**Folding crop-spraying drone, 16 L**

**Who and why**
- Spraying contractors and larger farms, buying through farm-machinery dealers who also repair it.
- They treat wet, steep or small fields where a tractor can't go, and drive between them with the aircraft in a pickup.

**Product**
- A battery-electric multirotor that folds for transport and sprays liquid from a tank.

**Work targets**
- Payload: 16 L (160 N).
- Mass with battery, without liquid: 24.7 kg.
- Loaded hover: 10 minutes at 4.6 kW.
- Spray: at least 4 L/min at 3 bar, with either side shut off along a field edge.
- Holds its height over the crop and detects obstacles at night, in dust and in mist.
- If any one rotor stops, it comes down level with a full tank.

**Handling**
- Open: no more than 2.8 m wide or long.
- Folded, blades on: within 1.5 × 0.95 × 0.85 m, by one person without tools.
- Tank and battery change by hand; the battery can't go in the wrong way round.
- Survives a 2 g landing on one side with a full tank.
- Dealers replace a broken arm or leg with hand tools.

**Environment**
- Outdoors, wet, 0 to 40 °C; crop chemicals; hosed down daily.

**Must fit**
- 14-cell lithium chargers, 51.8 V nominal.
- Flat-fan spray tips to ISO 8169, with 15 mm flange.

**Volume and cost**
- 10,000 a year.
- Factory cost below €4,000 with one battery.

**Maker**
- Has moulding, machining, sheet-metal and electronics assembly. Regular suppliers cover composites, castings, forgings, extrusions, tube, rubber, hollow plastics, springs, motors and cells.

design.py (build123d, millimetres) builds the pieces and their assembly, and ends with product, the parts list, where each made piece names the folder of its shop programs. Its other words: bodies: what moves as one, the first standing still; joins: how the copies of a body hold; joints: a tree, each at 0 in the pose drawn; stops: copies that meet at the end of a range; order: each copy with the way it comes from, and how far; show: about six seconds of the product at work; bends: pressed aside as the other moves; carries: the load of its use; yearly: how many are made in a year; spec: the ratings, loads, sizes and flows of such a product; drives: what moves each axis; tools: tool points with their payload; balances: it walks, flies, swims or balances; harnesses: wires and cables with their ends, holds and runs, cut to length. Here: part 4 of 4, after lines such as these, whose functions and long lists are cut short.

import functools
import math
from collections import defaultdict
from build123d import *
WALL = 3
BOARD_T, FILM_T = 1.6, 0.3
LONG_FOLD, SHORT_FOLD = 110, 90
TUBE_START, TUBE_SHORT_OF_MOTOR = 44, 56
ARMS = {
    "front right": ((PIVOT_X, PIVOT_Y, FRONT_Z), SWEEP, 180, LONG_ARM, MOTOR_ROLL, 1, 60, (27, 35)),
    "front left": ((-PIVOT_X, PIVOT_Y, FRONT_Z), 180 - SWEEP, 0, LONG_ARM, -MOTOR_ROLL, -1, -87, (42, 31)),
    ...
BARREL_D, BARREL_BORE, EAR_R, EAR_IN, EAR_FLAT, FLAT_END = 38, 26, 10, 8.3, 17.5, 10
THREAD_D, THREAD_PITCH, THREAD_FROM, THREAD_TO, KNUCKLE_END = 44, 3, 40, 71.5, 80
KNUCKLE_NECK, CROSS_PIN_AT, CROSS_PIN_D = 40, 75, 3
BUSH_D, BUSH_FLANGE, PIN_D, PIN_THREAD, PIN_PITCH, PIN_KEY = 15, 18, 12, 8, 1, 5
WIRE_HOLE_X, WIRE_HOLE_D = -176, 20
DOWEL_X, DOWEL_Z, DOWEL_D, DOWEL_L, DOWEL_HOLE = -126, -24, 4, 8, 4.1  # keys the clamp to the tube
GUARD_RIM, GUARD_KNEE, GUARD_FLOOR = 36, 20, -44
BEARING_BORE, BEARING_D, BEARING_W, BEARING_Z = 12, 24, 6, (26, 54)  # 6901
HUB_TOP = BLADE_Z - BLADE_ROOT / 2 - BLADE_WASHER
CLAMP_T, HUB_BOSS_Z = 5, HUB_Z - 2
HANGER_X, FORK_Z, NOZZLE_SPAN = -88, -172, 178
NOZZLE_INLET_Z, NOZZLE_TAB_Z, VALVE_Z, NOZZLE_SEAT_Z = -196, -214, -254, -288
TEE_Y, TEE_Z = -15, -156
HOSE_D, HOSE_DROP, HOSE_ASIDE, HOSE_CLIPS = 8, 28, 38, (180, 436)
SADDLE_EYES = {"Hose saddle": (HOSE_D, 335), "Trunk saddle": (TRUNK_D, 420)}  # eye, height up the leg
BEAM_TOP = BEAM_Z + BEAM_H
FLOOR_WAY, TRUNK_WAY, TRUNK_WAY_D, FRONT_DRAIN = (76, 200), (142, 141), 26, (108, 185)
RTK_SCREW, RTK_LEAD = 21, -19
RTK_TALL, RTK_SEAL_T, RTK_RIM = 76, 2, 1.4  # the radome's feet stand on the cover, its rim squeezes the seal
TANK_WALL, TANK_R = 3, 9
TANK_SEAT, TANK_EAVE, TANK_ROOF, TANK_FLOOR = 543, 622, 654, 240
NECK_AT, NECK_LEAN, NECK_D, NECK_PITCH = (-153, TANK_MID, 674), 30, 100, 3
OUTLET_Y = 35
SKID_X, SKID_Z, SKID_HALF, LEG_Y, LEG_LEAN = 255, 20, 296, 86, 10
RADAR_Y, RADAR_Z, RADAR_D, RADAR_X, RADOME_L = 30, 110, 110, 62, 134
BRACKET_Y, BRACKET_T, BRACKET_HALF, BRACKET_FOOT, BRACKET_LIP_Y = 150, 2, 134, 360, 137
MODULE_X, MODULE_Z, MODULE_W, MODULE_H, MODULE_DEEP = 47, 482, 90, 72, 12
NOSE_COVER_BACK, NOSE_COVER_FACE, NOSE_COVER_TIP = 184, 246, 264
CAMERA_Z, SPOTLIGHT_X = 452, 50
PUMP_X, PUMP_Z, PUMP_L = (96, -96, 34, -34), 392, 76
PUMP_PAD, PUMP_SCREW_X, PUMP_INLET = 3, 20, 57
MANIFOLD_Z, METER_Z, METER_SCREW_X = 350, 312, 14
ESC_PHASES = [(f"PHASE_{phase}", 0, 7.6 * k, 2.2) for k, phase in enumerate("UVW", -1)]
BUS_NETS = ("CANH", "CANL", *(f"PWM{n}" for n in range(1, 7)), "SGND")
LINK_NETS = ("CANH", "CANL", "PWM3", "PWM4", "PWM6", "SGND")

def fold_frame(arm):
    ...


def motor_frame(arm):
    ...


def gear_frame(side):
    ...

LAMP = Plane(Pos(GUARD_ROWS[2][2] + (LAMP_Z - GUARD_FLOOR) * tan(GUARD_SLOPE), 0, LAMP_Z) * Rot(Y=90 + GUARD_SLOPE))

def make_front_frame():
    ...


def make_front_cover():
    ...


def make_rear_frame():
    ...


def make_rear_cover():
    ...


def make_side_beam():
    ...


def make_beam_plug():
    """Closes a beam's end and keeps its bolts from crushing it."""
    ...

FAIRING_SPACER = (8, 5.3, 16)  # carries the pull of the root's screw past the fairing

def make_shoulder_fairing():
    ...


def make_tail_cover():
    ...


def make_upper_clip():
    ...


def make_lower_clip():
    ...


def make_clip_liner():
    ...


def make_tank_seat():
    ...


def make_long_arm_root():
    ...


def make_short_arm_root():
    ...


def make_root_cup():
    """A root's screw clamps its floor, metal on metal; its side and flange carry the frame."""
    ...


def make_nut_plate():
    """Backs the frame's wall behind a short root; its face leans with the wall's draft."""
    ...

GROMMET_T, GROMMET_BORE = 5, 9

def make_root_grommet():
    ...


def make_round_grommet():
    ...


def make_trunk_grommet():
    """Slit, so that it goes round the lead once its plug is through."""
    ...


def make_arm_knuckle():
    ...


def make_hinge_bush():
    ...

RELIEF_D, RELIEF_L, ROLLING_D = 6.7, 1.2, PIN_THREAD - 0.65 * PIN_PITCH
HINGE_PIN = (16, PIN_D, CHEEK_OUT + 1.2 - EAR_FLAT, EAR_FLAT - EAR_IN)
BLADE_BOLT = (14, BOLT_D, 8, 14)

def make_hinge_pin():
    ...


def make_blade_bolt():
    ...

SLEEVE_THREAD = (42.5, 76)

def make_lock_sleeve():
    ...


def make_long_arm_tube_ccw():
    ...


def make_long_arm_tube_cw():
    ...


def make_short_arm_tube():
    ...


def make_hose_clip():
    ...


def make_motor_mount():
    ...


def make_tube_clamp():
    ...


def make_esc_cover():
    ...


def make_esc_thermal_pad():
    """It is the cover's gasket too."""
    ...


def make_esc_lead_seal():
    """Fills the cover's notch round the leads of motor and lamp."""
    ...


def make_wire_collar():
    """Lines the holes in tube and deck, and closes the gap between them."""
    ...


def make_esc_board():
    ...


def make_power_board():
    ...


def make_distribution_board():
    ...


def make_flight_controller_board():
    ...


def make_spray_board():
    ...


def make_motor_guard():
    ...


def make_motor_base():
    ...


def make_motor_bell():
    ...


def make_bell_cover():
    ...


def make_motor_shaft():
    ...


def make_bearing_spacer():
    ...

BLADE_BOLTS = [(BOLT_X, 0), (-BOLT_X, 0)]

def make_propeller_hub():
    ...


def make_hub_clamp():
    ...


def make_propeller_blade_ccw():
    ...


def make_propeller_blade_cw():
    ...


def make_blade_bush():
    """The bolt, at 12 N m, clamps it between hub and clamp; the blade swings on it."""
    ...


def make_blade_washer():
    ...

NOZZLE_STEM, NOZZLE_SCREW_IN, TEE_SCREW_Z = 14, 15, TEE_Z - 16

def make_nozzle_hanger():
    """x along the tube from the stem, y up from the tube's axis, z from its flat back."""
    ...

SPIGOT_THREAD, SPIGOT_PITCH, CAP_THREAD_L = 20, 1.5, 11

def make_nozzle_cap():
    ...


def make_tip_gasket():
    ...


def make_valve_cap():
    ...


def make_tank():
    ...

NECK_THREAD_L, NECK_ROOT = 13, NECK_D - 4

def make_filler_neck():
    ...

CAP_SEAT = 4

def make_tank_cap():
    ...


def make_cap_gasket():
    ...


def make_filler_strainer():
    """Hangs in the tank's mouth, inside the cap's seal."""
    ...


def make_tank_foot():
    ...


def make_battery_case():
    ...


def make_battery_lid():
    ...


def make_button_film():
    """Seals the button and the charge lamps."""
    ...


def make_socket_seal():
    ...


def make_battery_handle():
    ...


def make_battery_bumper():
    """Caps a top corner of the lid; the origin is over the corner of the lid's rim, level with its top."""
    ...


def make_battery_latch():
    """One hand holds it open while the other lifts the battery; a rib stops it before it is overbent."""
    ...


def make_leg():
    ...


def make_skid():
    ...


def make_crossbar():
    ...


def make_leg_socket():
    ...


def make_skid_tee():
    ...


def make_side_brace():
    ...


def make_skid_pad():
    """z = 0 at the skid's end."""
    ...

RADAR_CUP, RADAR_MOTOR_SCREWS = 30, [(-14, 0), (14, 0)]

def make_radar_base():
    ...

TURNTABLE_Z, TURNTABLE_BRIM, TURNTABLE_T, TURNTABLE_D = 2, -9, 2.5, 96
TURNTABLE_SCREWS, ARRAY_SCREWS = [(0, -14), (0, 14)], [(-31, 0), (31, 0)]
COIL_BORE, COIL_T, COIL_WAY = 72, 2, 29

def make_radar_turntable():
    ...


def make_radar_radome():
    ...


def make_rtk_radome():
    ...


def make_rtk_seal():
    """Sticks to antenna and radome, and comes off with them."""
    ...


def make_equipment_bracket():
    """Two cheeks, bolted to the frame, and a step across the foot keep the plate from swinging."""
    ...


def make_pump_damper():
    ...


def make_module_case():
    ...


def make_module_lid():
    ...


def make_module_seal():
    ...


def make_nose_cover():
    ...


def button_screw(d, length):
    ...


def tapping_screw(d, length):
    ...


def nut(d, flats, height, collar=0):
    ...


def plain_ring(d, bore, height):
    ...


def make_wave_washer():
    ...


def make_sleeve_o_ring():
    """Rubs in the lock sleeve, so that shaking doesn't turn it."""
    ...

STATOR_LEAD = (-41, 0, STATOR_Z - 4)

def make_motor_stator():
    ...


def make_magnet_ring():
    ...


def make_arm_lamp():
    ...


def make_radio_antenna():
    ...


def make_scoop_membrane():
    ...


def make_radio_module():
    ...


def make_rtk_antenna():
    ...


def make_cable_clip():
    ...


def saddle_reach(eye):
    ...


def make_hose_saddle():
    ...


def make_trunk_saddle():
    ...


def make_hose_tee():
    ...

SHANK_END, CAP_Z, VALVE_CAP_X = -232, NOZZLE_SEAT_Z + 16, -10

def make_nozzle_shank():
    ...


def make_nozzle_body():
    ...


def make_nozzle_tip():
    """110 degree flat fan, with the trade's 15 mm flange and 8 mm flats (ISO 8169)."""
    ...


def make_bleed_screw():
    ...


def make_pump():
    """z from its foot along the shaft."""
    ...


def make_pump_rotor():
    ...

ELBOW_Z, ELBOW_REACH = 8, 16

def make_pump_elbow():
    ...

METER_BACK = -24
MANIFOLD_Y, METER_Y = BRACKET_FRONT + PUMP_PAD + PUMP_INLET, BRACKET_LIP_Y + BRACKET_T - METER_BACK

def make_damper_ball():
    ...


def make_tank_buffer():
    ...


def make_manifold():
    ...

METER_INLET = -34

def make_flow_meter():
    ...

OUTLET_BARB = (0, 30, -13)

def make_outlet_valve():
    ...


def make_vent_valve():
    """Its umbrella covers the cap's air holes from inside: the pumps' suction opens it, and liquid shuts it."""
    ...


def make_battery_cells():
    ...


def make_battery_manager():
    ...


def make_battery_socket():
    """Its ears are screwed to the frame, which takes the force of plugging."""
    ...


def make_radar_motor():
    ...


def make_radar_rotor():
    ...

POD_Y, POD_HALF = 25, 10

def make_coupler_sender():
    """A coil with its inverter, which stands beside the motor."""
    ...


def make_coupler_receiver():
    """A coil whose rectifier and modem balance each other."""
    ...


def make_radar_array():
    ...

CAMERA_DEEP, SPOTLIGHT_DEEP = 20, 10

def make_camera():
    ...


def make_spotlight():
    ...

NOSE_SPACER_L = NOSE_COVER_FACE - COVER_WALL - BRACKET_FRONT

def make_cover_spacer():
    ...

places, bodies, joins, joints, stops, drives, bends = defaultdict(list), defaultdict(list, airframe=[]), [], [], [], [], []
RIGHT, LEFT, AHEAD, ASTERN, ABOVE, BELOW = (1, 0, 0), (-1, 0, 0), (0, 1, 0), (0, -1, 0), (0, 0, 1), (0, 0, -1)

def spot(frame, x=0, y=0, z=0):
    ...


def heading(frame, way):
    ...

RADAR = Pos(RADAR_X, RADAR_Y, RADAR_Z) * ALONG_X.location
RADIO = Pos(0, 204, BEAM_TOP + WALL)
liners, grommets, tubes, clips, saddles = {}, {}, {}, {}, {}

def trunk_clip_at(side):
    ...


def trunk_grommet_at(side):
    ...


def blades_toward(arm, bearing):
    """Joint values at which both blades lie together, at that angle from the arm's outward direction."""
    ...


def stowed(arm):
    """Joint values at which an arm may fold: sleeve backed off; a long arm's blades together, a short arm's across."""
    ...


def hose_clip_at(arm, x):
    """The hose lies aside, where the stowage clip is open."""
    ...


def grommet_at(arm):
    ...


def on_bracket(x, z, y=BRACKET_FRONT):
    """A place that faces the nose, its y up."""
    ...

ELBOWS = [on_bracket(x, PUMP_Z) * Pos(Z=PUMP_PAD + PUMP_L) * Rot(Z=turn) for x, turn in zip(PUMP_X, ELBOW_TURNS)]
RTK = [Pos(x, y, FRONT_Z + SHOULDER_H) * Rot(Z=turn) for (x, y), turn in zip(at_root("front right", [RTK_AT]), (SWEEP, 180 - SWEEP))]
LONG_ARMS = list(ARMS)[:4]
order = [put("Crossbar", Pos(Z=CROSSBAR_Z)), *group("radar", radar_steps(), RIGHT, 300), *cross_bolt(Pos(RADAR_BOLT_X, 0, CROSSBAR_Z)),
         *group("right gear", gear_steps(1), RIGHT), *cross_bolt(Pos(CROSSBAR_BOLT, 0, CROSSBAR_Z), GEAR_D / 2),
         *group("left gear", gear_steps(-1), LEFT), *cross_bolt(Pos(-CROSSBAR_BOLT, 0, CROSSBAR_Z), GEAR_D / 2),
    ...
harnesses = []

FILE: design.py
CUT_LENGTHS = {
    "front arm": (130, 145, 535, 70, 170, 240), "rear arm": (140, 165, 535, 70), "nose arm": (125, 130, 255, 70), "tail arm": (42, 54, 255, 70), "phases": (44,), "lamp": (175,),
    "front hose": (412, 257, 215), "rear hose": (265, 174, 360, 257, 215), "branch": (101,), "suction hose": (141,), "flight feed": (185,),
    "right trunk": (185, 110, 115, 145, 165), "left trunk": (185, 110, 115, 145, 165, 240, 205),
    "spray feed": (150,), "module link": (95,), "flight bus": (160,), "radio": (150,), "right RTK": (285,), "left RTK": (205,), "pump 1": (75,), "pump 2": (145,),
    "pump 3": (60,), "pump 4": (100,), "flow meter": (150,), "radar": (130, 155, 91, 195), "camera": (140,),
    "radar sender": (34,), "radar receiver": (34,), "spotlights": (150, 175),
}


def harness(name, after, ends, runs, holds=None, **contents):
    """Runs are lists of ends, holds and points, with their cover or None in front; each stretch takes the next of the harness's cut lengths."""
    lengths = iter(CUT_LENGTHS.get(name) or CUT_LENGTHS.get(name.replace("right ", "").replace("left ", "")) or CUT_LENGTHS[name.split()[-1]])
    measured = lambda stops: [*(item for stop in stops[:-1] for item in ([stop, next(lengths, 0)] if isinstance(stop, str) else [list(stop)])), stops[-1]]
    harnesses.append({"name": name, "after": after, "ends": ends, "holds": holds or {},
                      "runs": [{"via": measured(stops)} | ({"cover": cover} if cover else {}) for cover, *stops in runs], **contents})


def socket(board, ref, **more):
    return {"board": board, "ref": ref, **more}


def lead(on, by, frame, at, out, **more):
    return {"on": on, "by": by, "at": spot(frame, *at), "out": heading(frame, out), **more}


def grip(by, frame, along=ABOVE, how="by"):
    return {how: by, "at": spot(frame), "along": heading(frame, along)}


def pin_for_pin(nets, size, amps):
    colours = {"GND": "black", **{net: "red" for net in nets if net[0] in "+V" and net != "VIDEO"}}
    return [[net, f"a.{k}", f"b.{k}", f"{size} {colours.get(net, ('blue', 'yellow', 'white', 'green')[k % 4])}", amps if net in colours else 0.05] for k, net in enumerate(nets, 1)]


def twisted_pairs(nets, start, end, skip=0):
    cores = [[net, str(k), str(k + skip), colour, 0.05] for k, (net, colour) in enumerate(zip(nets, ("white", "brown", "green", "yellow", "grey", "pink")), 1)]
    return {"kind": f"{len(nets) // 2}x2x0.14 twisted pair cable", "d": 3.5 if len(nets) == 4 else 4, "from": start, "to": end, "cores": cores}


def leg_eye(piece, side, end):
    name, place = saddles[piece, side, end]
    return grip(name, place * Pos(-saddle_reach(SADDLE_EYES[piece][0])), (0, side, 0))


POWER, SHARE, SPRAY, FLIGHT = "Power board-1", "Distribution board-1", "Spray board-1", "Flight controller board-1"


def arm_wiring(n, arm):
    frame, fold, esc, long = motor_frame(arm), fold_frame(arm), f"ESC board-{n}", arm in LONG_ARMS
    (x, y, _), k, fitted = ARMS[arm][0], 2 - n % 2 if long else 3, f"@{arm} ESC"
    side, board, late = math.copysign(1, x), SHARE if y > 0 else POWER, {"after": f"@{arm} arm", "fitted_in_place": True}
    ways = {(True, True): [(side * 62, 178, 596), (side * 116, 177, 597)], (True, False): [(side * 62, -193, 482), (side * 100, -185, 466)],
            (False, True): [(0, 172, 598), (0, 200, 590), (0, 228, 566)], (False, False): []}[long, y > 0]
    ends = {"power": socket(board, f"J{k}", **late), "bus": socket(board, f"J{k + 3}", keyed="label", **late), "esc": socket(esc, "J1", out=heading(frame, BELOW))}
    holds = {"root": grip(grommets[arm], grommet_at(arm) * Pos(Z=GROMMET_T / 2)) | {"after": fitted},
             "tube": grip("glue", frame * Pos(WIRE_HOLE_X - 45, 0, -12), RIGHT) | {"on": tubes[arm], "after": fitted}}
    runs = [(None, "power", *ways, "root"), (None, "bus", *ways[1:], "root"), (None, "root", spot(fold), spot(fold, KNUCKLE_END), "tube"),
            (None, "tube", spot(frame, WIRE_HOLE_X - 16, 0, -8), "esc")]
    wires = [["VBAT", "power.2", "esc.1", "AWG12 silicone red", 15], ["GND", "power.1", "esc.2", "AWG12 silicone black", 15]]
    cables = [twisted_pairs(("CANH", "CANL", f"PWM{n}>PWM", "SGND"), "bus", "esc", 2)]
    if arm.startswith("front"):
        ends |= {"radio": lead("Radio module-1", "U.FL", RADIO, (side * 14, 6, 8), ABOVE, exit=[side, 0, 0], **late),
                 "aerial": lead(f"Radio antenna-{n}", "U.FL", frame, (0, 0, GUARD_FLOOR + 8), ABOVE, exit=heading(frame, LEFT))}
        runs += [(None, "radio", (side * 46, 202, 561), (side * 85, 184, 592), "root"),
                 (None, "tube", spot(frame, WIRE_HOLE_X, 9, -8), spot(frame, -TUBE_SHORT_OF_MOTOR, 0, -8), "aerial")]
        cables += [{"kind": "coax", "d": 1.13, "from": "radio", "to": "aerial"}]
    harness(f"{arm} arm", esc, ends, runs, holds, wires=wires, cables=cables)
    outward = heading(frame, RIGHT)
    harness(f"{arm} phases", fitted, {"a": socket(esc, "J2", out=heading(frame, (1, 0, 0.3))), "b": lead(f"Motor stator-{n}", "lead", frame, STATOR_LEAD, (-0.8, 0, -0.6), row=heading(frame, AHEAD))},
            [(None, "a", "b")], wires=[[net, f"a.{k}", f"b.{k}", "AWG14 silicone black", 20] for k, (net, *_) in enumerate(ESC_PHASES, 1)])
    harness(f"{arm} lamp", fitted, {"a": socket(esc, "J3", out=outward), "b": lead(f"Arm lamp-{n}", "JST GH 2", frame * LAMP.location, (0, 0, -4), BELOW)},
            [(None, "a", *(spot(frame, *p) for p in ((-60, 15, 28), (-42, 31, 24), (-28, 36, 0), (10, 34, -10), (16, 8, -14))), "b")], wires=pin_for_pin(("+12V", "LAMP"), "AWG26", 0.1))


def trunk_wiring(side, hand):
    """Plugged at both ends; the left one carries the signals too."""
    mirrored = lambda *points: [(side * x, y, z) for x, y, z in points]
    ends = {"a": socket(POWER, "J7" if side > 0 else "J8"), "b": socket(SHARE, "J8" if side > 0 else "J9")}
    rear, front = mirrored((100, -180, 474), (128, -178, 474), (140, -158, 474)), mirrored((140, 147, 572), (130, 160, 590), (108, 168, 598), (68, 163, 604))
    holds = {"frame": {"at": mirrored((141, -100, 477))[0], "along": list(AHEAD)}, "beam": grip(clips[hand], trunk_clip_at(side)), "leg": leg_eye("Trunk saddle", side, 1),
             "floor": grip(grommets[hand], trunk_grommet_at(side) * Pos(Z=GROMMET_T / 2))}
    runs = [(None, "a", *mirrored((64, -182, 480)), *rear, "frame"), ("braid", "frame", *mirrored((151, -56, 479)), "beam", "leg", *mirrored((148, 132, 475)), "floor"), (None, "floor", *front, "b")]
    if side < 0:
        ends |= {"rear": socket(POWER, "J10"), "front": socket(SHARE, "J12")}
        runs += [(None, "rear", (-40, -177, 476), *rear, "frame"), (None, "floor", *front, (-38, 161, 596), "front")]
    harness(f"{hand} trunk", "@front frame", ends, runs, holds, wires=pin_for_pin(("GND", "VBAT"), "AWG10 silicone", 24), cables=[twisted_pairs(LINK_NETS, "rear", "front")] * (side < 0))


def hose(name, after, a, b, run=(), holds=None, colour="white", d=HOSE_D):
    harness(name, after, {"a": a, "b": b}, [(None, "a", *run, "b")], holds, cables=[{"kind": f"{colour} PU hose", "d": d, "from": "a", "to": "b"}])

def spray_line(n, arm):
    frame, side, front = motor_frame(arm) * Pos(HANGER_X), math.copysign(1, ARMS[arm][0][0]), arm.startswith("front")
    tee, tee_y, after = f"Hose tee-{n}", -TEE_Y * ARMS[arm][5], f"@{arm} nozzles"
    holds = {name: grip(f"Hose clip-{2 * n - 1 + k}", hose_clip_at(arm, HOSE_CLIPS[k]) * Pos(Y=-HOSE_DROP)) for k, name in enumerate(("inner", "outer"))}
    if front:
        way = [(side * 160, 232, 440), (side * 172, 218, 515), (side * 230, 216, 552)]
    else:
        holds |= {"front leg": leg_eye("Hose saddle", side, 1), "rear leg": leg_eye("Hose saddle", side, -1)}
        way = [(side * 135, 232, 352), (side * 178, 165, 348), "front leg", "rear leg", (side * 215, -207, 410)]
    hose(f"{arm} hose", after, lead(f"Pump elbow-{n}", "fitting", ELBOWS[n - 1], (ELBOW_REACH, 0, ELBOW_Z), RIGHT), lead(tee, "fitting", frame, (0, tee_y, TEE_Z + 16), ABOVE),
         [*way, "inner", "outer", spot(frame, -28, tee_y, -55)], holds, "white" if front else "black")
    for k, (end, name) in enumerate(((-1, "inner"), (1, "outer"))):
        hose(f"{arm} {name} branch", after, lead(tee, "fitting", frame, (end * 16, tee_y, TEE_Z), (end, 0, 0)),
             lead(f"Nozzle shank-{2 * n - 1 + k}", "fitting", frame, (end * NOZZLE_SPAN / 2, 0, NOZZLE_INLET_Z), ABOVE), colour="white" if front else "black")


def radar_wiring():
    """The sender turns the supply into a field; the receiver on the turntable makes 12 V of it. The bus crosses the same gap."""
    pod_z, row = TURNTABLE_BRIM + TURNTABLE_T, heading(RADAR, RIGHT)
    harness("radar sender", "Radar motor-1", {"a": lead("Radar motor-1", "lead", RADAR, (20, 0, 21), (1, 1, 0), row=heading(RADAR, ABOVE)),
                                              "b": lead("Coupler sender-1", "solder", RADAR, (POD_HALF, POD_Y + 2, 14), (1, -0.5, 0), row=heading(RADAR, ABOVE), pitch=1.5)},
            [(None, "a", "b")], wires=pin_for_pin(("VRADAR", "CANH", "CANL", "GND"), "AWG28", 0.12))
    harness("radar receiver", "Radar array-1", {"a": lead("Coupler receiver-1", "lead", RADAR, (0, COIL_WAY, pod_z), BELOW, row=row),
                                                "b": lead("Radar array-1", "JST GH 4", RADAR, (0, 5, -28), AHEAD, row=row)},
            [(None, "a", "b")], wires=pin_for_pin(("+12V", "CANH", "CANL", "GND"), "AWG28", 0.35))


def avionics_wiring():
    x, y = FLOOR_WAY
    up = lambda side, dx, dy: [(side * x + dx, y + dy, z) for z in (BEAM_TOP - 10, BEAM_TOP + 18)]
    port = lambda name: ("+5V", f"{name}_TX", f"{name}_RX", "GND")
    harness("spray feed", "@equipment", {"a": socket(SPRAY, "J1", keyed="opposite genders"), "b": socket(SHARE, "J10")}, [(None, "a", *up(1, -3, -2), (58, 199, 584), (34, 187, 590), "b")],
            wires=[["GND", "a.1", "b.1", "AWG18 silicone black", 2.3], ["VBAT>VSPRAY", "a.2", "b.2", "AWG18 silicone red", 2.3]])
    harness("flight feed", "@equipment", {"a": socket(FLIGHT, "J7", keyed="label"), "b": socket(SHARE, "J11", keyed="label")}, [("twisted", "a", *up(-1, -3, -4), (-50, 198, 584), (-20, 188, 584), "b")],
            wires=pin_for_pin(("GND", "VBAT>VFLIGHT"), "AWG24", 0.1))
    harness("module link", "Module lid-2", {"a": socket(SPRAY, "J2", keyed="pin for pin, works either way round"), "b": socket(FLIGHT, "J1")}, [("twisted", "a", (0, 192, MODULE_Z), "b")], wires=pin_for_pin(("+5V>SPARE", "CANH", "CANL", "GND"), "AWG26", 0.8))
    harness("flight bus", "@equipment", {"a": socket(FLIGHT, "J2"), "b": socket(SHARE, "J7")}, [("twisted", "a", *up(-1, 4, -4), (-45, 194, 578), "b")], wires=pin_for_pin(BUS_NETS, "AWG28", 0))
    harness("radio", "@equipment", {"a": socket(FLIGHT, "J5"), "b": lead("Radio module-1", "JST GH 5", RADIO, (-11, -5, 8), ABOVE, row=RIGHT)},
            [(None, "a", *up(-1, 4, 3), (-40, 201, 574), "b")], wires=pin_for_pin(("+5V", "RADIO_TX", "RADIO_RX", "VIDEO", "GND"), "AWG28", 0.3))
    for n, (side, hand) in enumerate(((1, "right"), (-1, "left")), 1):
        harness(f"{hand} RTK", "@equipment", {"a": socket(FLIGHT, f"J{2 + n}", keyed="label"), "b": lead(f"RTK antenna-{n}", "JST GH 4", RTK[n - 1], (RTK_LEAD, 0, RTK_RIM), BELOW, row=heading(RTK[n - 1], AHEAD))},
                [("sleeve", "a", *[(30, 200, 518)] * (side > 0), *up(side, side * 4, 3), (side * 96, 186, 600), (side * 120, 185, 605), (side * 140, 185, 607), "b")], wires=pin_for_pin(port(f"RTK{n}"), "AWG28", 0.1))
    for n, pump_x in enumerate(PUMP_X, 1):
        harness(f"pump {n}", f"Pump-{n}", {"a": socket(SPRAY, f"J{5 + n}", keyed="length"), "b": lead(f"Pump-{n}", "lead", on_bracket(pump_x, PUMP_Z), (0, 17, 19), AHEAD)},
                [("sleeve", "a", *[(-20, 176, 436), (-70, 171, 426)] * (n == 2), "b")], wires=pin_for_pin((f"VPUMP{n}", f"SPEED{n}", "GND"), "AWG26", 0.5))
    harness("flow meter", "Flow meter-1", {"a": socket(SPRAY, "J3", keyed="length"), "b": lead("Flow meter-1", "lead", Pos(0, METER_Y, METER_Z), (13, 10, 22), ABOVE)},
            [("sleeve", "a", (22, 176, 438), (3, 174, 410), (8, 173, 372), "b")], wires=pin_for_pin(("VMETER", "FLOW", "EMPTY", "GND"), "AWG28", 0.05))
    harness("radar", "@equipment", {"a": socket(SPRAY, "J4", keyed="length"), "b": lead("Radar motor-1", "lead", RADAR, (0, 0, RADAR_CUP - WALL), ABOVE)},
            [("sleeve", "a", (84, 180, 456), (120, 190, 447), (140, 186, 440), "bracket", (150, 148, 385), (186, 112, 345), "upper", "lower", (192, 62, 160), (140, RADAR_Y, RADAR_Z + 2), "b")],
            {"bracket": grip("tape", Pos(BRACKET_HALF + 1.6, 163, 412), (0, -0.5, -1)) | {"on": "Equipment bracket-1"},
             **{name: grip("Leg-1", gear_frame(1) * Pos(-13, LEG_Y, z), BELOW, "tie") for name, z in (("upper", 295), ("lower", 205))}},
            wires=pin_for_pin(("VRADAR", "CANH", "CANL", "GND"), "AWG26", 0.2))
    harness("camera", "@equipment", {"a": socket(FLIGHT, "J6"), "b": lead("Camera-1", "JST GH 3", on_bracket(0, CAMERA_Z, NOSE_COVER_TIP), (0, 0, -CAMERA_DEEP), BELOW)},
            [("twisted", "a", (-55, 205, 475), "b")], wires=pin_for_pin(("+5V", "VIDEO", "GND"), "AWG28", 0.2))
    lamps = {hand: lead(f"Spotlight-{n}", "JST PH 2", on_bracket(side * SPOTLIGHT_X, CAMERA_Z, NOSE_COVER_TIP), (0, 0, -SPOTLIGHT_DEEP), BELOW, row=RIGHT)
             for n, (side, hand) in enumerate(((1, "right"), (-1, "left")), 1)}
    harness("spotlights", "@equipment", {"a": socket(SPRAY, "J5"), **lamps}, [(None, "a", (70, 215, 485), "right"), (None, "a", (-20, 222, 490), "left")],
            wires=[[net, f"a.{2 * k + pin}", f"{hand}.{pin}", f"AWG26 {colour}", 0.06] for k, hand in enumerate(lamps) for pin, net, colour in ((1, "VLIGHT", "red"), (2, "LIGHT", "blue"))])


for number, name in enumerate(ARMS, 1):
    arm_wiring(number, name)
for number, name in enumerate(LONG_ARMS, 1):
    spray_line(number, name)
trunk_wiring(1, "right")
trunk_wiring(-1, "left")
avionics_wiring()
radar_wiring()
hose("suction hose", "@tank", lead("Outlet valve-1", "fitting", Pos(0, OUTLET_Y, TANK_FLOOR), OUTLET_BARB, AHEAD),
     lead("Flow meter-1", "fitting", Pos(0, METER_Y, METER_Z), (0, 0, METER_INLET), BELOW), [(0, 128, 220)], colour="black", d=12)


def copies(piece, shape):
    return [place * shape for place in places[piece]]


if __name__ == "__main__":
    assembly = Compound(children=[
        *copies("Front frame", make_front_frame()),  # Front frame
        *copies("Front cover", make_front_cover()),  # Front cover
        *copies("Rear frame", make_rear_frame()),  # Rear frame
        *copies("Rear cover", make_rear_cover()),  # Rear cover
        *copies("Side beam", make_side_beam()),  # Side beam
        *copies("Beam plug", make_beam_plug()),  # Beam plug
        *copies("Shoulder fairing", make_shoulder_fairing()),  # Shoulder fairing
        *copies("Tail cover", make_tail_cover()),  # Tail cover
        *copies("Upper clip", make_upper_clip()),  # Upper clip
        *copies("Lower clip", make_lower_clip()),  # Lower clip
        *copies("Clip liner", make_clip_liner()),  # Clip liner
        *copies("Tank seat", make_tank_seat()),  # Tank seat
        *copies("Long arm root", make_long_arm_root()),  # Long arm root
        *copies("Short arm root", make_short_arm_root()),  # Short arm root
        *copies("Root cup", make_root_cup()),  # Root cup
        *copies("Nut plate", make_nut_plate()),  # Nut plate
        *copies("Root grommet", make_root_grommet()),  # Root grommet
        *copies("Round grommet", make_round_grommet()),  # Round grommet
        *copies("Trunk grommet", make_trunk_grommet()),  # Trunk grommet
        *copies("Arm knuckle", make_arm_knuckle()),  # Arm knuckle
        *copies("Hinge bush", make_hinge_bush()),  # Hinge bush
        *copies("Hinge pin", make_hinge_pin()),  # Hinge pin
        *copies("Blade bolt", make_blade_bolt()),  # Blade bolt
        *copies("Lock sleeve", make_lock_sleeve()),  # Lock sleeve
        *copies("Long arm tube CCW", make_long_arm_tube_ccw()),  # Long arm tube CCW
        *copies("Long arm tube CW", make_long_arm_tube_cw()),  # Long arm tube CW
        *copies("Short arm tube", make_short_arm_tube()),  # Short arm tube
        *copies("Hose clip", make_hose_clip()),  # Hose clip
        *copies("Motor mount", make_motor_mount()),  # Motor mount
        *copies("Tube clamp", make_tube_clamp()),  # Tube clamp
        *copies("ESC cover", make_esc_cover()),  # ESC cover
        *copies("ESC thermal pad", make_esc_thermal_pad()),  # ESC thermal pad
        *copies("ESC lead seal", make_esc_lead_seal()),  # ESC lead seal
        *copies("Wire collar", make_wire_collar()),  # Wire collar
        *copies("ESC board", make_esc_board()),  # ESC board
        *copies("Power board", make_power_board()),  # Power board
        *copies("Distribution board", make_distribution_board()),  # Distribution board
        *copies("Flight controller board", make_flight_controller_board()),  # Flight controller board
        *copies("Spray board", make_spray_board()),  # Spray board
        *copies("Motor guard", make_motor_guard()),  # Motor guard
        *copies("Motor base", make_motor_base()),  # Motor base
        *copies("Motor bell", make_motor_bell()),  # Motor bell
        *copies("Bell cover", make_bell_cover()),  # Bell cover
        *copies("Motor shaft", make_motor_shaft()),  # Motor shaft
        *copies("Bearing spacer", make_bearing_spacer()),  # Bearing spacer
        *copies("Propeller hub", make_propeller_hub()),  # Propeller hub
        *copies("Hub clamp", make_hub_clamp()),  # Hub clamp
        *copies("Propeller blade CCW", make_propeller_blade_ccw()),  # Propeller blade CCW
        *copies("Propeller blade CW", make_propeller_blade_cw()),  # Propeller blade CW
        *copies("Blade washer", make_blade_washer()),  # Blade washer
        *copies("Blade bush", make_blade_bush()),  # Blade bush
        *copies("Nozzle hanger", make_nozzle_hanger()),  # Nozzle hanger
        *copies("Nozzle cap", make_nozzle_cap()),  # Nozzle cap
        *copies("Tip gasket", make_tip_gasket()),  # Tip gasket
        *copies("Valve cap", make_valve_cap()),  # Valve cap
        *copies("Tank", make_tank()),  # Tank
        *copies("Filler neck", make_filler_neck()),  # Filler neck
        *copies("Tank cap", make_tank_cap()),  # Tank cap
        *copies("Cap gasket", make_cap_gasket()),  # Cap gasket
        *copies("Filler strainer", make_filler_strainer()),  # Filler strainer
        *copies("Tank foot", make_tank_foot()),  # Tank foot
        *copies("Battery case", make_battery_case()),  # Battery case
        *copies("Battery lid", make_battery_lid()),  # Battery lid
        *copies("Button film", make_button_film()),  # Button film
        *copies("Socket seal", make_socket_seal()),  # Socket seal
        *copies("Battery handle", make_battery_handle()),  # Battery handle
        *copies("Battery bumper", make_battery_bumper()),  # Battery bumper
        *copies("Battery latch", make_battery_latch()),  # Battery latch
        *copies("Leg", make_leg()),  # Leg
        *copies("Skid", make_skid()),  # Skid
        *copies("Crossbar", make_crossbar()),  # Crossbar
        *copies("Leg socket", make_leg_socket()),  # Leg socket
        *copies("Skid tee", make_skid_tee()),  # Skid tee
        *copies("Side brace", make_side_brace()),  # Side brace
        *copies("Skid pad", make_skid_pad()),  # Skid pad
        *copies("Radar base", make_radar_base()),  # Radar base
        *copies("Radar turntable", make_radar_turntable()),  # Radar turntable
        *copies("Radar radome", make_radar_radome()),  # Radar radome
        *copies("RTK radome", make_rtk_radome()),  # RTK radome
        *copies("RTK seal", make_rtk_seal()),  # RTK seal
        *copies("Equipment bracket", make_equipment_bracket()),  # Equipment bracket
        *copies("Pump damper", make_pump_damper()),  # Pump damper
        *copies("Module case", make_module_case()),  # Module case
        *copies("Module lid", make_module_lid()),  # Module lid
        *copies("Module seal", make_module_seal()),  # Module seal
        *copies("Nose cover", make_nose_cover()),  # Nose cover
        *copies("Motor stator", make_motor_stator()),  # Motor stator
        *copies("Magnet ring", make_magnet_ring()),  # Magnet ring
        *copies("Arm lamp", make_arm_lamp()),  # Arm lamp
        *copies("Radio antenna", make_radio_antenna()),  # Radio antenna
        *copies("Radio module", make_radio_module()),  # Radio module
        *copies("Scoop membrane", make_scoop_membrane()),  # Scoop membrane
        *copies("Vent patch", plain_ring(10, 0, FILM_T)),  # Vent patch
        *copies("RTK antenna", make_rtk_antenna()),  # RTK antenna
        *copies("Cable clip", make_cable_clip()),  # Cable clip
        *copies("Hose saddle", make_hose_saddle()),  # Hose saddle
        *copies("Trunk saddle", make_trunk_saddle()),  # Trunk saddle
        *copies("Hose tee", make_hose_tee()),  # Hose tee
        *copies("Nozzle shank", make_nozzle_shank()),  # Nozzle shank
        *copies("Nozzle body", make_nozzle_body()),  # Nozzle body
        *copies("Nozzle tip", make_nozzle_tip()),  # Nozzle tip
        *copies("Bleed screw", make_bleed_screw()),  # Bleed screw
        *copies("Pump", make_pump()),  # Pump
        *copies("Pump rotor", make_pump_rotor()),  # Pump rotor
        *copies("Pump elbow", make_pump_elbow()),  # Pump elbow
        *copies("Manifold", make_manifold()),  # Manifold
        *copies("Flow meter", make_flow_meter()),  # Flow meter
        *copies("Outlet valve", make_outlet_valve()),  # Outlet valve
        *copies("Vent valve", make_vent_valve()),  # Vent valve
        *copies("Battery cells", make_battery_cells()),  # Battery cells
        *copies("Battery manager", make_battery_manager()),  # Battery manager
        *copies("Battery socket", make_battery_socket()),  # Battery socket
        *copies("Radar motor", make_radar_motor()),  # Radar motor
        *copies("Radar rotor", make_radar_rotor()),  # Radar rotor
        *copies("Radar array", make_radar_array()),  # Radar array
        *copies("Coupler sender", make_coupler_sender()),  # Coupler sender
        *copies("Coupler receiver", make_coupler_receiver()),  # Coupler receiver
        *copies("Camera", make_camera()),  # Camera
        *copies("Spotlight", make_spotlight()),  # Spotlight
        *copies("Cover spacer", make_cover_spacer()),  # Cover spacer
        *copies("Damper ball", make_damper_ball()),  # Damper ball
        *copies("Tank buffer", make_tank_buffer()),  # Tank buffer
        *copies("Bearing outer ring", plain_ring(BEARING_D, 15.9, BEARING_W)),  # Bearing outer ring
        *copies("Bearing inner ring", plain_ring(15.8, BEARING_BORE, BEARING_W)),  # Bearing inner ring
        *copies("Retainer washer", plain_ring(15, 5.3, 1.2)),  # Retainer washer
        *copies("Wave washer", make_wave_washer()),  # Wave washer
        *copies("Sleeve O-ring", make_sleeve_o_ring()),  # Sleeve O-ring
        *copies("Cross pin", plain_ring(CROSS_PIN_D, 0, KNUCKLE_NECK)),  # Cross pin
        *copies("Clamp dowel", plain_ring(DOWEL_D, 0, DOWEL_L)),  # Clamp dowel
        *copies("Fairing spacer", plain_ring(*FAIRING_SPACER)),  # Fairing spacer
        *copies("Nut M4", nut(4, 7, 3.2, 5)),  # Nut M4
        *copies("Nut M5", nut(5, 8, 4.7, 6.2)),  # Nut M5
        *copies("Antenna nut", nut(8, 13, 4)),  # Antenna nut
        *copies("Screw M2.5x6", button_screw(2.5, 6)),  # Screw M2.5x6
        *copies("Screw M3x25", button_screw(3, 25)),  # Screw M3x25
        *copies("Screw M3x8", button_screw(3, 8)),  # Screw M3x8
        *copies("Screw M4x10", button_screw(4, 10)),  # Screw M4x10
        *copies("Screw M4x12", button_screw(4, 12)),  # Screw M4x12
        *copies("Screw M4x20", button_screw(4, 20)),  # Screw M4x20
        *copies("Screw M4x35", button_screw(4, 35)),  # Screw M4x35
        *copies("Screw M5x10", button_screw(5, 10)),  # Screw M5x10
        *copies("Screw M5x12", button_screw(5, 12)),  # Screw M5x12
        *copies("Screw M5x16", button_screw(5, 16)),  # Screw M5x16
        *copies("Screw M5x25", button_screw(5, 25)),  # Screw M5x25
        *copies("Screw M5x35", button_screw(5, 35)),  # Screw M5x35
        *copies("Screw M5x55", button_screw(5, 55)),  # Screw M5x55
        *copies("Screw M5x60", button_screw(5, 60)),  # Screw M5x60
        *copies("Tapping screw 2.9x16", tapping_screw(2.9, 16)),  # Tapping screw 2.9x16
        *copies("Tapping screw 2.9x9.5", tapping_screw(2.9, 9.5)),  # Tapping screw 2.9x9.5
        *copies("Tapping screw 4.2x16", tapping_screw(4.2, 16)),  # Tapping screw 4.2x16
    ])

NYLON = "PA6-GF30"
CASTING, BLACK, ORANGE = "aluminium A380", "#1f2023 plastic", "#e5481b plastic"
MADE = {
    "Front frame": (NYLON, BLACK),
    "Front cover": (NYLON, BLACK),
    "Rear frame": (NYLON, BLACK),
    "Rear cover": (NYLON, BLACK),
    "Side beam": ("aluminium 6061-T6", "black paint"),
    "Beam plug": (NYLON, BLACK),
    "Shoulder fairing": ("ASA", BLACK),
    "Tail cover": ("ASA", BLACK),
    "Upper clip": (NYLON, BLACK),
    "Lower clip": (NYLON, BLACK),
    "Clip liner": ("rubber EPDM", "black rubber"),
    "Tank seat": ("rubber EPDM", "black rubber"),
    "Long arm root": (CASTING, "black paint"),
    "Short arm root": (CASTING, "black paint"),
    "Root cup": ("aluminium 6061-T6", "black anodised aluminium"),
    "Nut plate": ("aluminium 6061-T6", "aluminium"),
    "Root grommet": ("rubber EPDM", "black rubber"),
    "Round grommet": ("rubber EPDM", "black rubber"),
    "Trunk grommet": ("rubber EPDM", "black rubber"),
    "Arm knuckle": (CASTING, "black paint"),
    "Hinge bush": ("acetal (POM)", BLACK),
    "Hinge pin": ("stainless steel 304", "stainless steel"),
    "Blade bolt": ("stainless steel 304", "stainless steel"),
    "Lock sleeve": (NYLON, BLACK),
    "Long arm tube CCW": ("aluminium 6061-T6", "black paint"),
    "Long arm tube CW": ("aluminium 6061-T6", "black paint"),
    "Short arm tube": ("aluminium 6061-T6", "black paint"),
    "Hose clip": ("rubber EPDM", "black rubber"),
    "Motor mount": (CASTING, "black paint"),
    "Tube clamp": (CASTING, "black paint"),
    "ESC cover": (CASTING, "black paint"),
    "ESC thermal pad": ("silicone", "grey rubber"),
    "ESC lead seal": ("foam", "black rubber"),
    "Wire collar": ("rubber EPDM", "black rubber"),
    "ESC board": ("FR4", "green plastic"),
    "Power board": ("FR4", "green plastic"),
    "Distribution board": ("FR4", "green plastic"),
    "Flight controller board": ("FR4", "green plastic"),
    "Spray board": ("FR4", "green plastic"),
    "Motor guard": (NYLON, BLACK),
    "Motor base": (CASTING, "black paint"),
    "Motor bell": (CASTING, "black paint"),
    "Bell cover": ("ASA", BLACK),
    "Motor shaft": ("stainless steel 304", "stainless steel"),
    "Bearing spacer": ("aluminium 6061-T6", "aluminium"),
    "Propeller hub": (CASTING, "black paint"),
    "Hub clamp": (CASTING, "black paint"),
    "Propeller blade CCW": (NYLON, "#2e3036 plastic"),
    "Propeller blade CW": (NYLON, "#2e3036 plastic"),
    "Blade washer": ("PET", BLACK),
    "Blade bush": ("stainless steel 304", "stainless steel"),
    "Nozzle hanger": (NYLON, BLACK),
    "Nozzle cap": ("acetal (POM)", ORANGE),
    "Tip gasket": ("rubber FKM", "black rubber"),
    "Valve cap": ("acetal (POM)", ORANGE),
    "Tank": ("HDPE", "#e9eef0 plastic"),
    "Filler neck": ("HDPE", BLACK),
    "Tank cap": ("PP", BLACK),
    "Cap gasket": ("rubber FKM", "black rubber"),
    "Filler strainer": ("PP", BLACK),
    "Tank foot": ("HDPE", "#b5ab94 plastic"),
    "Battery case": ("PC-ABS V0", "#35373b plastic"),
    "Battery lid": ("PC-ABS V0", "#55585e plastic"),
    "Button film": ("PET", BLACK),
    "Socket seal": ("foam", "black rubber"),
    "Battery handle": (NYLON, BLACK),
    "Battery bumper": ("TPU", "black rubber"),
    "Battery latch": ("acetal (POM)", BLACK),
    "Leg": ("aluminium 6061-T6", "black paint"),
    "Skid": ("aluminium 6061-T6", "black paint"),
    "Crossbar": ("aluminium 6061-T6", "black paint"),
    "Leg socket": (NYLON, BLACK),
    "Skid tee": (NYLON, BLACK),
    "Side brace": (NYLON, BLACK),
    "Skid pad": ("rubber EPDM", "black rubber"),
    "Radar base": (NYLON, BLACK),
    "Radar turntable": (NYLON, BLACK),
    "Radar radome": ("ASA", BLACK),
    "RTK radome": ("ASA", BLACK),
    "RTK seal": ("foam", "black rubber"),
    "Equipment bracket": ("aluminium 5052-H32", "black paint"),
    "Pump damper": ("rubber EPDM", "black rubber"),
    "Module case": ("PC-ABS", BLACK),
    "Module lid": ("PC-ABS", BLACK),
    "Module seal": ("foam", "black rubber"),
    "Nose cover": ("ASA", ORANGE),
}
COARSE = {3: 0.5, 4: 0.7, 6: 1, 8: 1.25, 10: 1}


def thread(d, start, end, male=False, pitch=None):
    return {"male": male, "d": d, "pitch": pitch or COARSE.get(d), "from": list(start), "to": list(end)}


def bought(name, grams, finish=BLACK, material="PA6", threads=()):
    return {"bought": name, "grams": grams, "finish": finish, "material": material} | ({"threads": list(threads)} if threads else {})


THREADS = {
    "Lock sleeve": [thread(THREAD_D, *((0, 0, z) for z in SLEEVE_THREAD), pitch=THREAD_PITCH)],
    "Arm knuckle": [thread(THREAD_D, (THREAD_FROM, 0, 0), (THREAD_TO - 2, 0, 0), True, THREAD_PITCH), *(thread(PIN_THREAD, (0, 0, way * EAR_FLAT), (0, 0, way * EAR_IN), pitch=PIN_PITCH) for way in (1, -1))],
    "Hinge pin": [thread(PIN_THREAD, (0, 0, -HINGE_PIN[2] - RELIEF_L), (0, 0, -sum(HINGE_PIN[2:])), True, PIN_PITCH)],
    "Blade bolt": [thread(PIN_THREAD, (0, 0, -BLADE_BOLT[2] - RELIEF_L), (0, 0, -sum(BLADE_BOLT[2:])), True, PIN_PITCH)],
    "Propeller hub": [thread(PIN_THREAD, (x, y, HUB_TOP), (x, y, HUB_BOSS_Z), pitch=PIN_PITCH) for x, y in BLADE_BOLTS],
    "Filler neck": [thread(NECK_D, (0, 0, 0), (0, 0, -NECK_THREAD_L), True, NECK_PITCH)],
    "Tank cap": [thread(NECK_D, (0, 0, -14), (0, 0, CAP_SEAT), pitch=NECK_PITCH)],
    "Valve cap": [thread(SPIGOT_THREAD, (0, 0, 0), (0, 0, CAP_THREAD_L), pitch=SPIGOT_PITCH)],
}
MOTOR = "frameless brushless outrunner motor 10015, 75 rpm/V, 51.8 V 2400 W, sensorless, potted"
PUMP = "diaphragm pump with brushless motor and driver, 51.8 V 25 W, 1.2 L/min at 3 bar, FKM valves"
RADAR_MOTOR = "brushless pancake motor with driver, encoder and loop-through lead, 51.8 V 5 W"
NOZZLE = "nozzle body with anti-drip valve and swivel hose shank"
BOUGHT = {
    "Motor stator": bought(MOTOR, 290, "copper", "copper"),
    "Magnet ring": bought(MOTOR, 125, "black paint", "steel"),
    "Bearing outer ring": {"bought": "BEARING 6901"},
    "Bearing inner ring": {"bought": "BEARING 6901"},
    "Retainer washer": bought("ISO 7093 M5 large washer", 1.4, "stainless steel", "stainless steel 304"),
    "Wave washer": bought("wave spring washer 13.4 x 22 x 0.3, three waves, 1.5 high", 0.6, "stainless steel", "stainless steel 301") | {"flexible": True},
    "Sleeve O-ring": bought("O-ring ISO 3601 35.5 x 2.65", 0.8, "black rubber", "rubber EPDM"),
    "Cross pin": {"bought": "ISO2338 3x40"},
    "Clamp dowel": {"bought": "ISO2338 4x8"},
    "Fairing spacer": bought("round spacer for M5, 8 x 16", 3.5, "stainless steel", "stainless steel 304"),
    "Nut M4": {"bought": "ISO10511 M4 stainless"},
    "Nut M5": {"bought": "ISO7040 M5 stainless"},
    "Antenna nut": {"bought": "ISO4035 M8 stainless, with thread lock"},
    "Arm lamp": bought("sealed LED marker lamp 12 V 1 W", 4, "#b01818 plastic", "PC"),
    "Radio antenna": bought("2.4 GHz bulkhead dipole antenna", 9, threads=[thread(8, (0, 0, 0), (0, 0, 8), True)]),
    "Radio module": bought("2.4 GHz diversity radio module 5 V 1.5 W", 16, "aluminium", "aluminium"),
    "Scoop membrane": bought("self-adhesive waterproof ePTFE vent membrane 88 x 31", 1, material="PET"),
    "Vent patch": bought("self-adhesive waterproof ePTFE vent 10 mm", 0.1, "white plastic", "PET"),
    "Damper ball": bought("hollow silicone anti-vibration ball for 6.5 mm holes, 0.6 N/mm", 0.8, "black rubber", "silicone"),
    "Tank buffer": bought("conical rubber buffer 20 x 15 with M4 insert", 6, "black rubber", "rubber EPDM", [thread(4, (0, 0, 0), (0, 0, 9))]),
    "RTK antenna": bought("RTK GNSS helix antenna with receiver 5 V 0.5 W", 28),
    "Cable clip": bought("self-adhesive cable clip for 11 mm", 1),
    "Hose saddle": bought("swivel saddle clip, 22 mm to 8 mm", 1.5),
    "Trunk saddle": bought("swivel saddle clip, 22 mm to 11 mm", 1.5),
    "Hose tee": bought("push-in tee for 8 mm hose, with lug", 7),
    "Nozzle shank": bought(NOZZLE, 8, threads=[thread(4, (NOZZLE_SCREW_IN, -5, NOZZLE_TAB_Z), (NOZZLE_SCREW_IN, 5, NOZZLE_TAB_Z))]),
    "Nozzle body": bought(NOZZLE, 20, threads=[thread(SPIGOT_THREAD, (VALVE_CAP_X, 0, VALVE_Z), (VALVE_CAP_X - 10, 0, VALVE_Z), True, SPIGOT_PITCH),
                                               thread(6, (VALVE_CAP_X - 19.5, 0, VALVE_Z), (-18, 0, VALVE_Z))]),
    "Nozzle tip": bought("flat fan spray tip 110-015", 2, "stainless steel", "stainless steel 316"),
    "Bleed screw": bought("bleed screw M6 with wing", 2, threads=[thread(6, (0, 0, 0), (0, 0, -9), True)]),
    "Pump": bought(PUMP, 150, threads=[*(thread(4, (x, 0, 0), (x, 0, 8)) for x in (-PUMP_SCREW_X, PUMP_SCREW_X)), thread(10, (0, 0, PUMP_L), (0, 0, PUMP_L - 8))]),
    "Pump rotor": bought(PUMP, 45, "stainless steel", "stainless steel 316"),
    "Pump elbow": bought("push-in swivel elbow M10x1 for 8 mm hose", 6, threads=[thread(10, (0, 0, 0), (0, 0, -7), True)]),
    "Manifold": bought("push-in manifold, one 12 mm inlet and four 10 mm outlets", 48),
    "Flow meter": bought("electromagnetic flow meter with empty-pipe sensing, 0.25 to 20 L/min, 5 V", 90, threads=[thread(4, (x, METER_BACK, 0), (x, -13, 0)) for x in (-METER_SCREW_X, METER_SCREW_X)]),
    "Outlet valve": bought("spin-weld tank outlet with strainer and self-closing quick coupling", 28, material="HDPE"),
    "Vent valve": bought("umbrella check valve 22 mm with barbed stem, opens at 5 mbar", 1, "black rubber", "rubber FKM"),
    "Battery cells": bought("lithium polymer battery, 14 pouch cells in series, 51.8 V 17.5 Ah, with thermistor", 5400, "aluminium", "copper"),
    "Battery manager": bought("14S battery management and protection module with button, charge lamps, CAN port and floating blade receptacle, 150 A, 300 A peak, with fuse", 220, material="copper"),
    "Battery socket": bought("flanged blade power connector, 2 poles and 2 signal pins, 60 V 150 A, 300 A peak", 42, material="brass"),
    "Radar motor": bought(RADAR_MOTOR, 45, "aluminium", "aluminium", [thread(3, (x, y, RADAR_CUP - WALL), (x, y, 19)) for x, y in RADAR_MOTOR_SCREWS]),
    "Radar rotor": bought(RADAR_MOTOR, 35, "steel", "steel", [thread(3, (x, y, TURNTABLE_Z), (x, y, 11)) for x, y in TURNTABLE_SCREWS]),
    "Radar array": bought("24 GHz radar transceiver with patch array and CAN port, 12 V 4 W", 95, "green plastic", "aluminium", [thread(3, (x, y, TURNTABLE_BRIM), (x, y, TURNTABLE_BRIM - 9)) for x, y in ARRAY_SCREWS]),
    "Coupler sender": bought("inductive power and CAN coupler, sender module: potted 140 kHz resonant inverter and modem on a 96 mm coil, 51.8 V DC in, 7 W", 28, "copper", "copper"),
    "Coupler receiver": bought("inductive power and CAN coupler, receiver module: potted rectifier, regulator and modem on a 96 mm coil, 12 V DC out, 5 W", 25, "copper", "copper"),
    "Camera": bought("sealed FPV camera 5 V 1 W", 22),
    "Spotlight": bought("sealed LED spotlight 60 V 3 W", 8),
    "Cover spacer": bought("hexagon spacer M3 x 92", 7, "aluminium", "aluminium", [thread(3, (0, 0, 0), (0, 0, 9)), thread(3, (0, 0, NOSE_SPACER_L), (0, 0, NOSE_SPACER_L - 9))]),
    **{name: {"bought": f"ISO7380 {name.split()[-1]} stainless, with nylon patch", "finish": "stainless steel" if "M2.5" in name else "blackened steel"}
       for name in places if name.startswith("Screw")},
    **{name: {"bought": f"TAPPING {name.split()[-1]} stainless"} for name in places if name.startswith("Tapping screw")},
}
SPREAD = {f"{arm} blade {k + 1}": -ARMS[arm][-1][k] for arm in ARMS for k in (0, 1)}
SPRAYING = {**{f"{arm} rotor": 720 * ARMS[arm][5] for arm in ARMS}, **{f"pump {n + 1}": 720 for n in range(len(PUMP_X))}, "radar": 360}


def packing(*poses):
    return {joint: value + SPRAYING.get(joint, 0) for pose in poses for joint, value in pose.items()}


SHOW = [{"move": SPREAD, "seconds": 0.5}, {"light": True, "seconds": 0.2}, {"move": SPRAYING, "seconds": 2, "steady": True},
        {"move": packing(*map(stowed, ARMS)), "seconds": 0.6},
        {"move": {"nose fold": SHORT_FOLD, "tail fold": SHORT_FOLD, **{f"{arm} fold": 85 for arm in LONG_ARMS[2:]}}, "seconds": 0.9},
        {"move": packing(*(blades_toward(arm, 0) for arm in LONG_ARMS[2:])), "seconds": 0.3},
        {"move": {f"{arm} fold": LONG_FOLD for arm in LONG_ARMS}, "seconds": 1}]
FIRST_NOZZLE, PEAK_THRUST = places["Nozzle body"][0], 132

product = {
    "name": "Agricultural spraying hexacopter drone, 16 L, with folding arms",
    "yearly": 10000,
    "pieces": {**{name: {"folder": name.lower().replace(" ", "_"), "material": material, "finish": finish} | ({"threads": THREADS[name]} if name in THREADS else {})
                  for name, (material, finish) in MADE.items()}, **BOUGHT},
    "bodies": bodies, "joins": joins, "joints": joints, "stops": stops, "bends": bends, "drives": drives, "order": order, "harnesses": harnesses,
    "tools": [{"on": "Tank-1", "at": [0, 40, TANK_FLOOR + TANK_WALL], "payload_kg": 16}],
    "carries": [{"on": ["Tank-1"], "newtons": 160}],
    "balances": True,
    "show": SHOW,
    "spec": {"grams": 24700, "size": [None, None, 732], "volts": 51.8, "watts": 4600, "run_hours": 0.167, "use": "outdoor, wet", "celsius": [0, 40], "rpm": 2300,
             "loads": [{"on": f"Propeller hub-{n}", "newtons": PEAK_THRUST, "way": list(ABOVE)} for n in (1, 6)],
             "flows": [{"of": "water", "bar": 3, "in": spot(FIRST_NOZZLE, z=NOZZLE_INLET_Z - 2), "out": spot(FIRST_NOZZLE, z=CAP_Z - 21), "bore": 0.9}]},
}
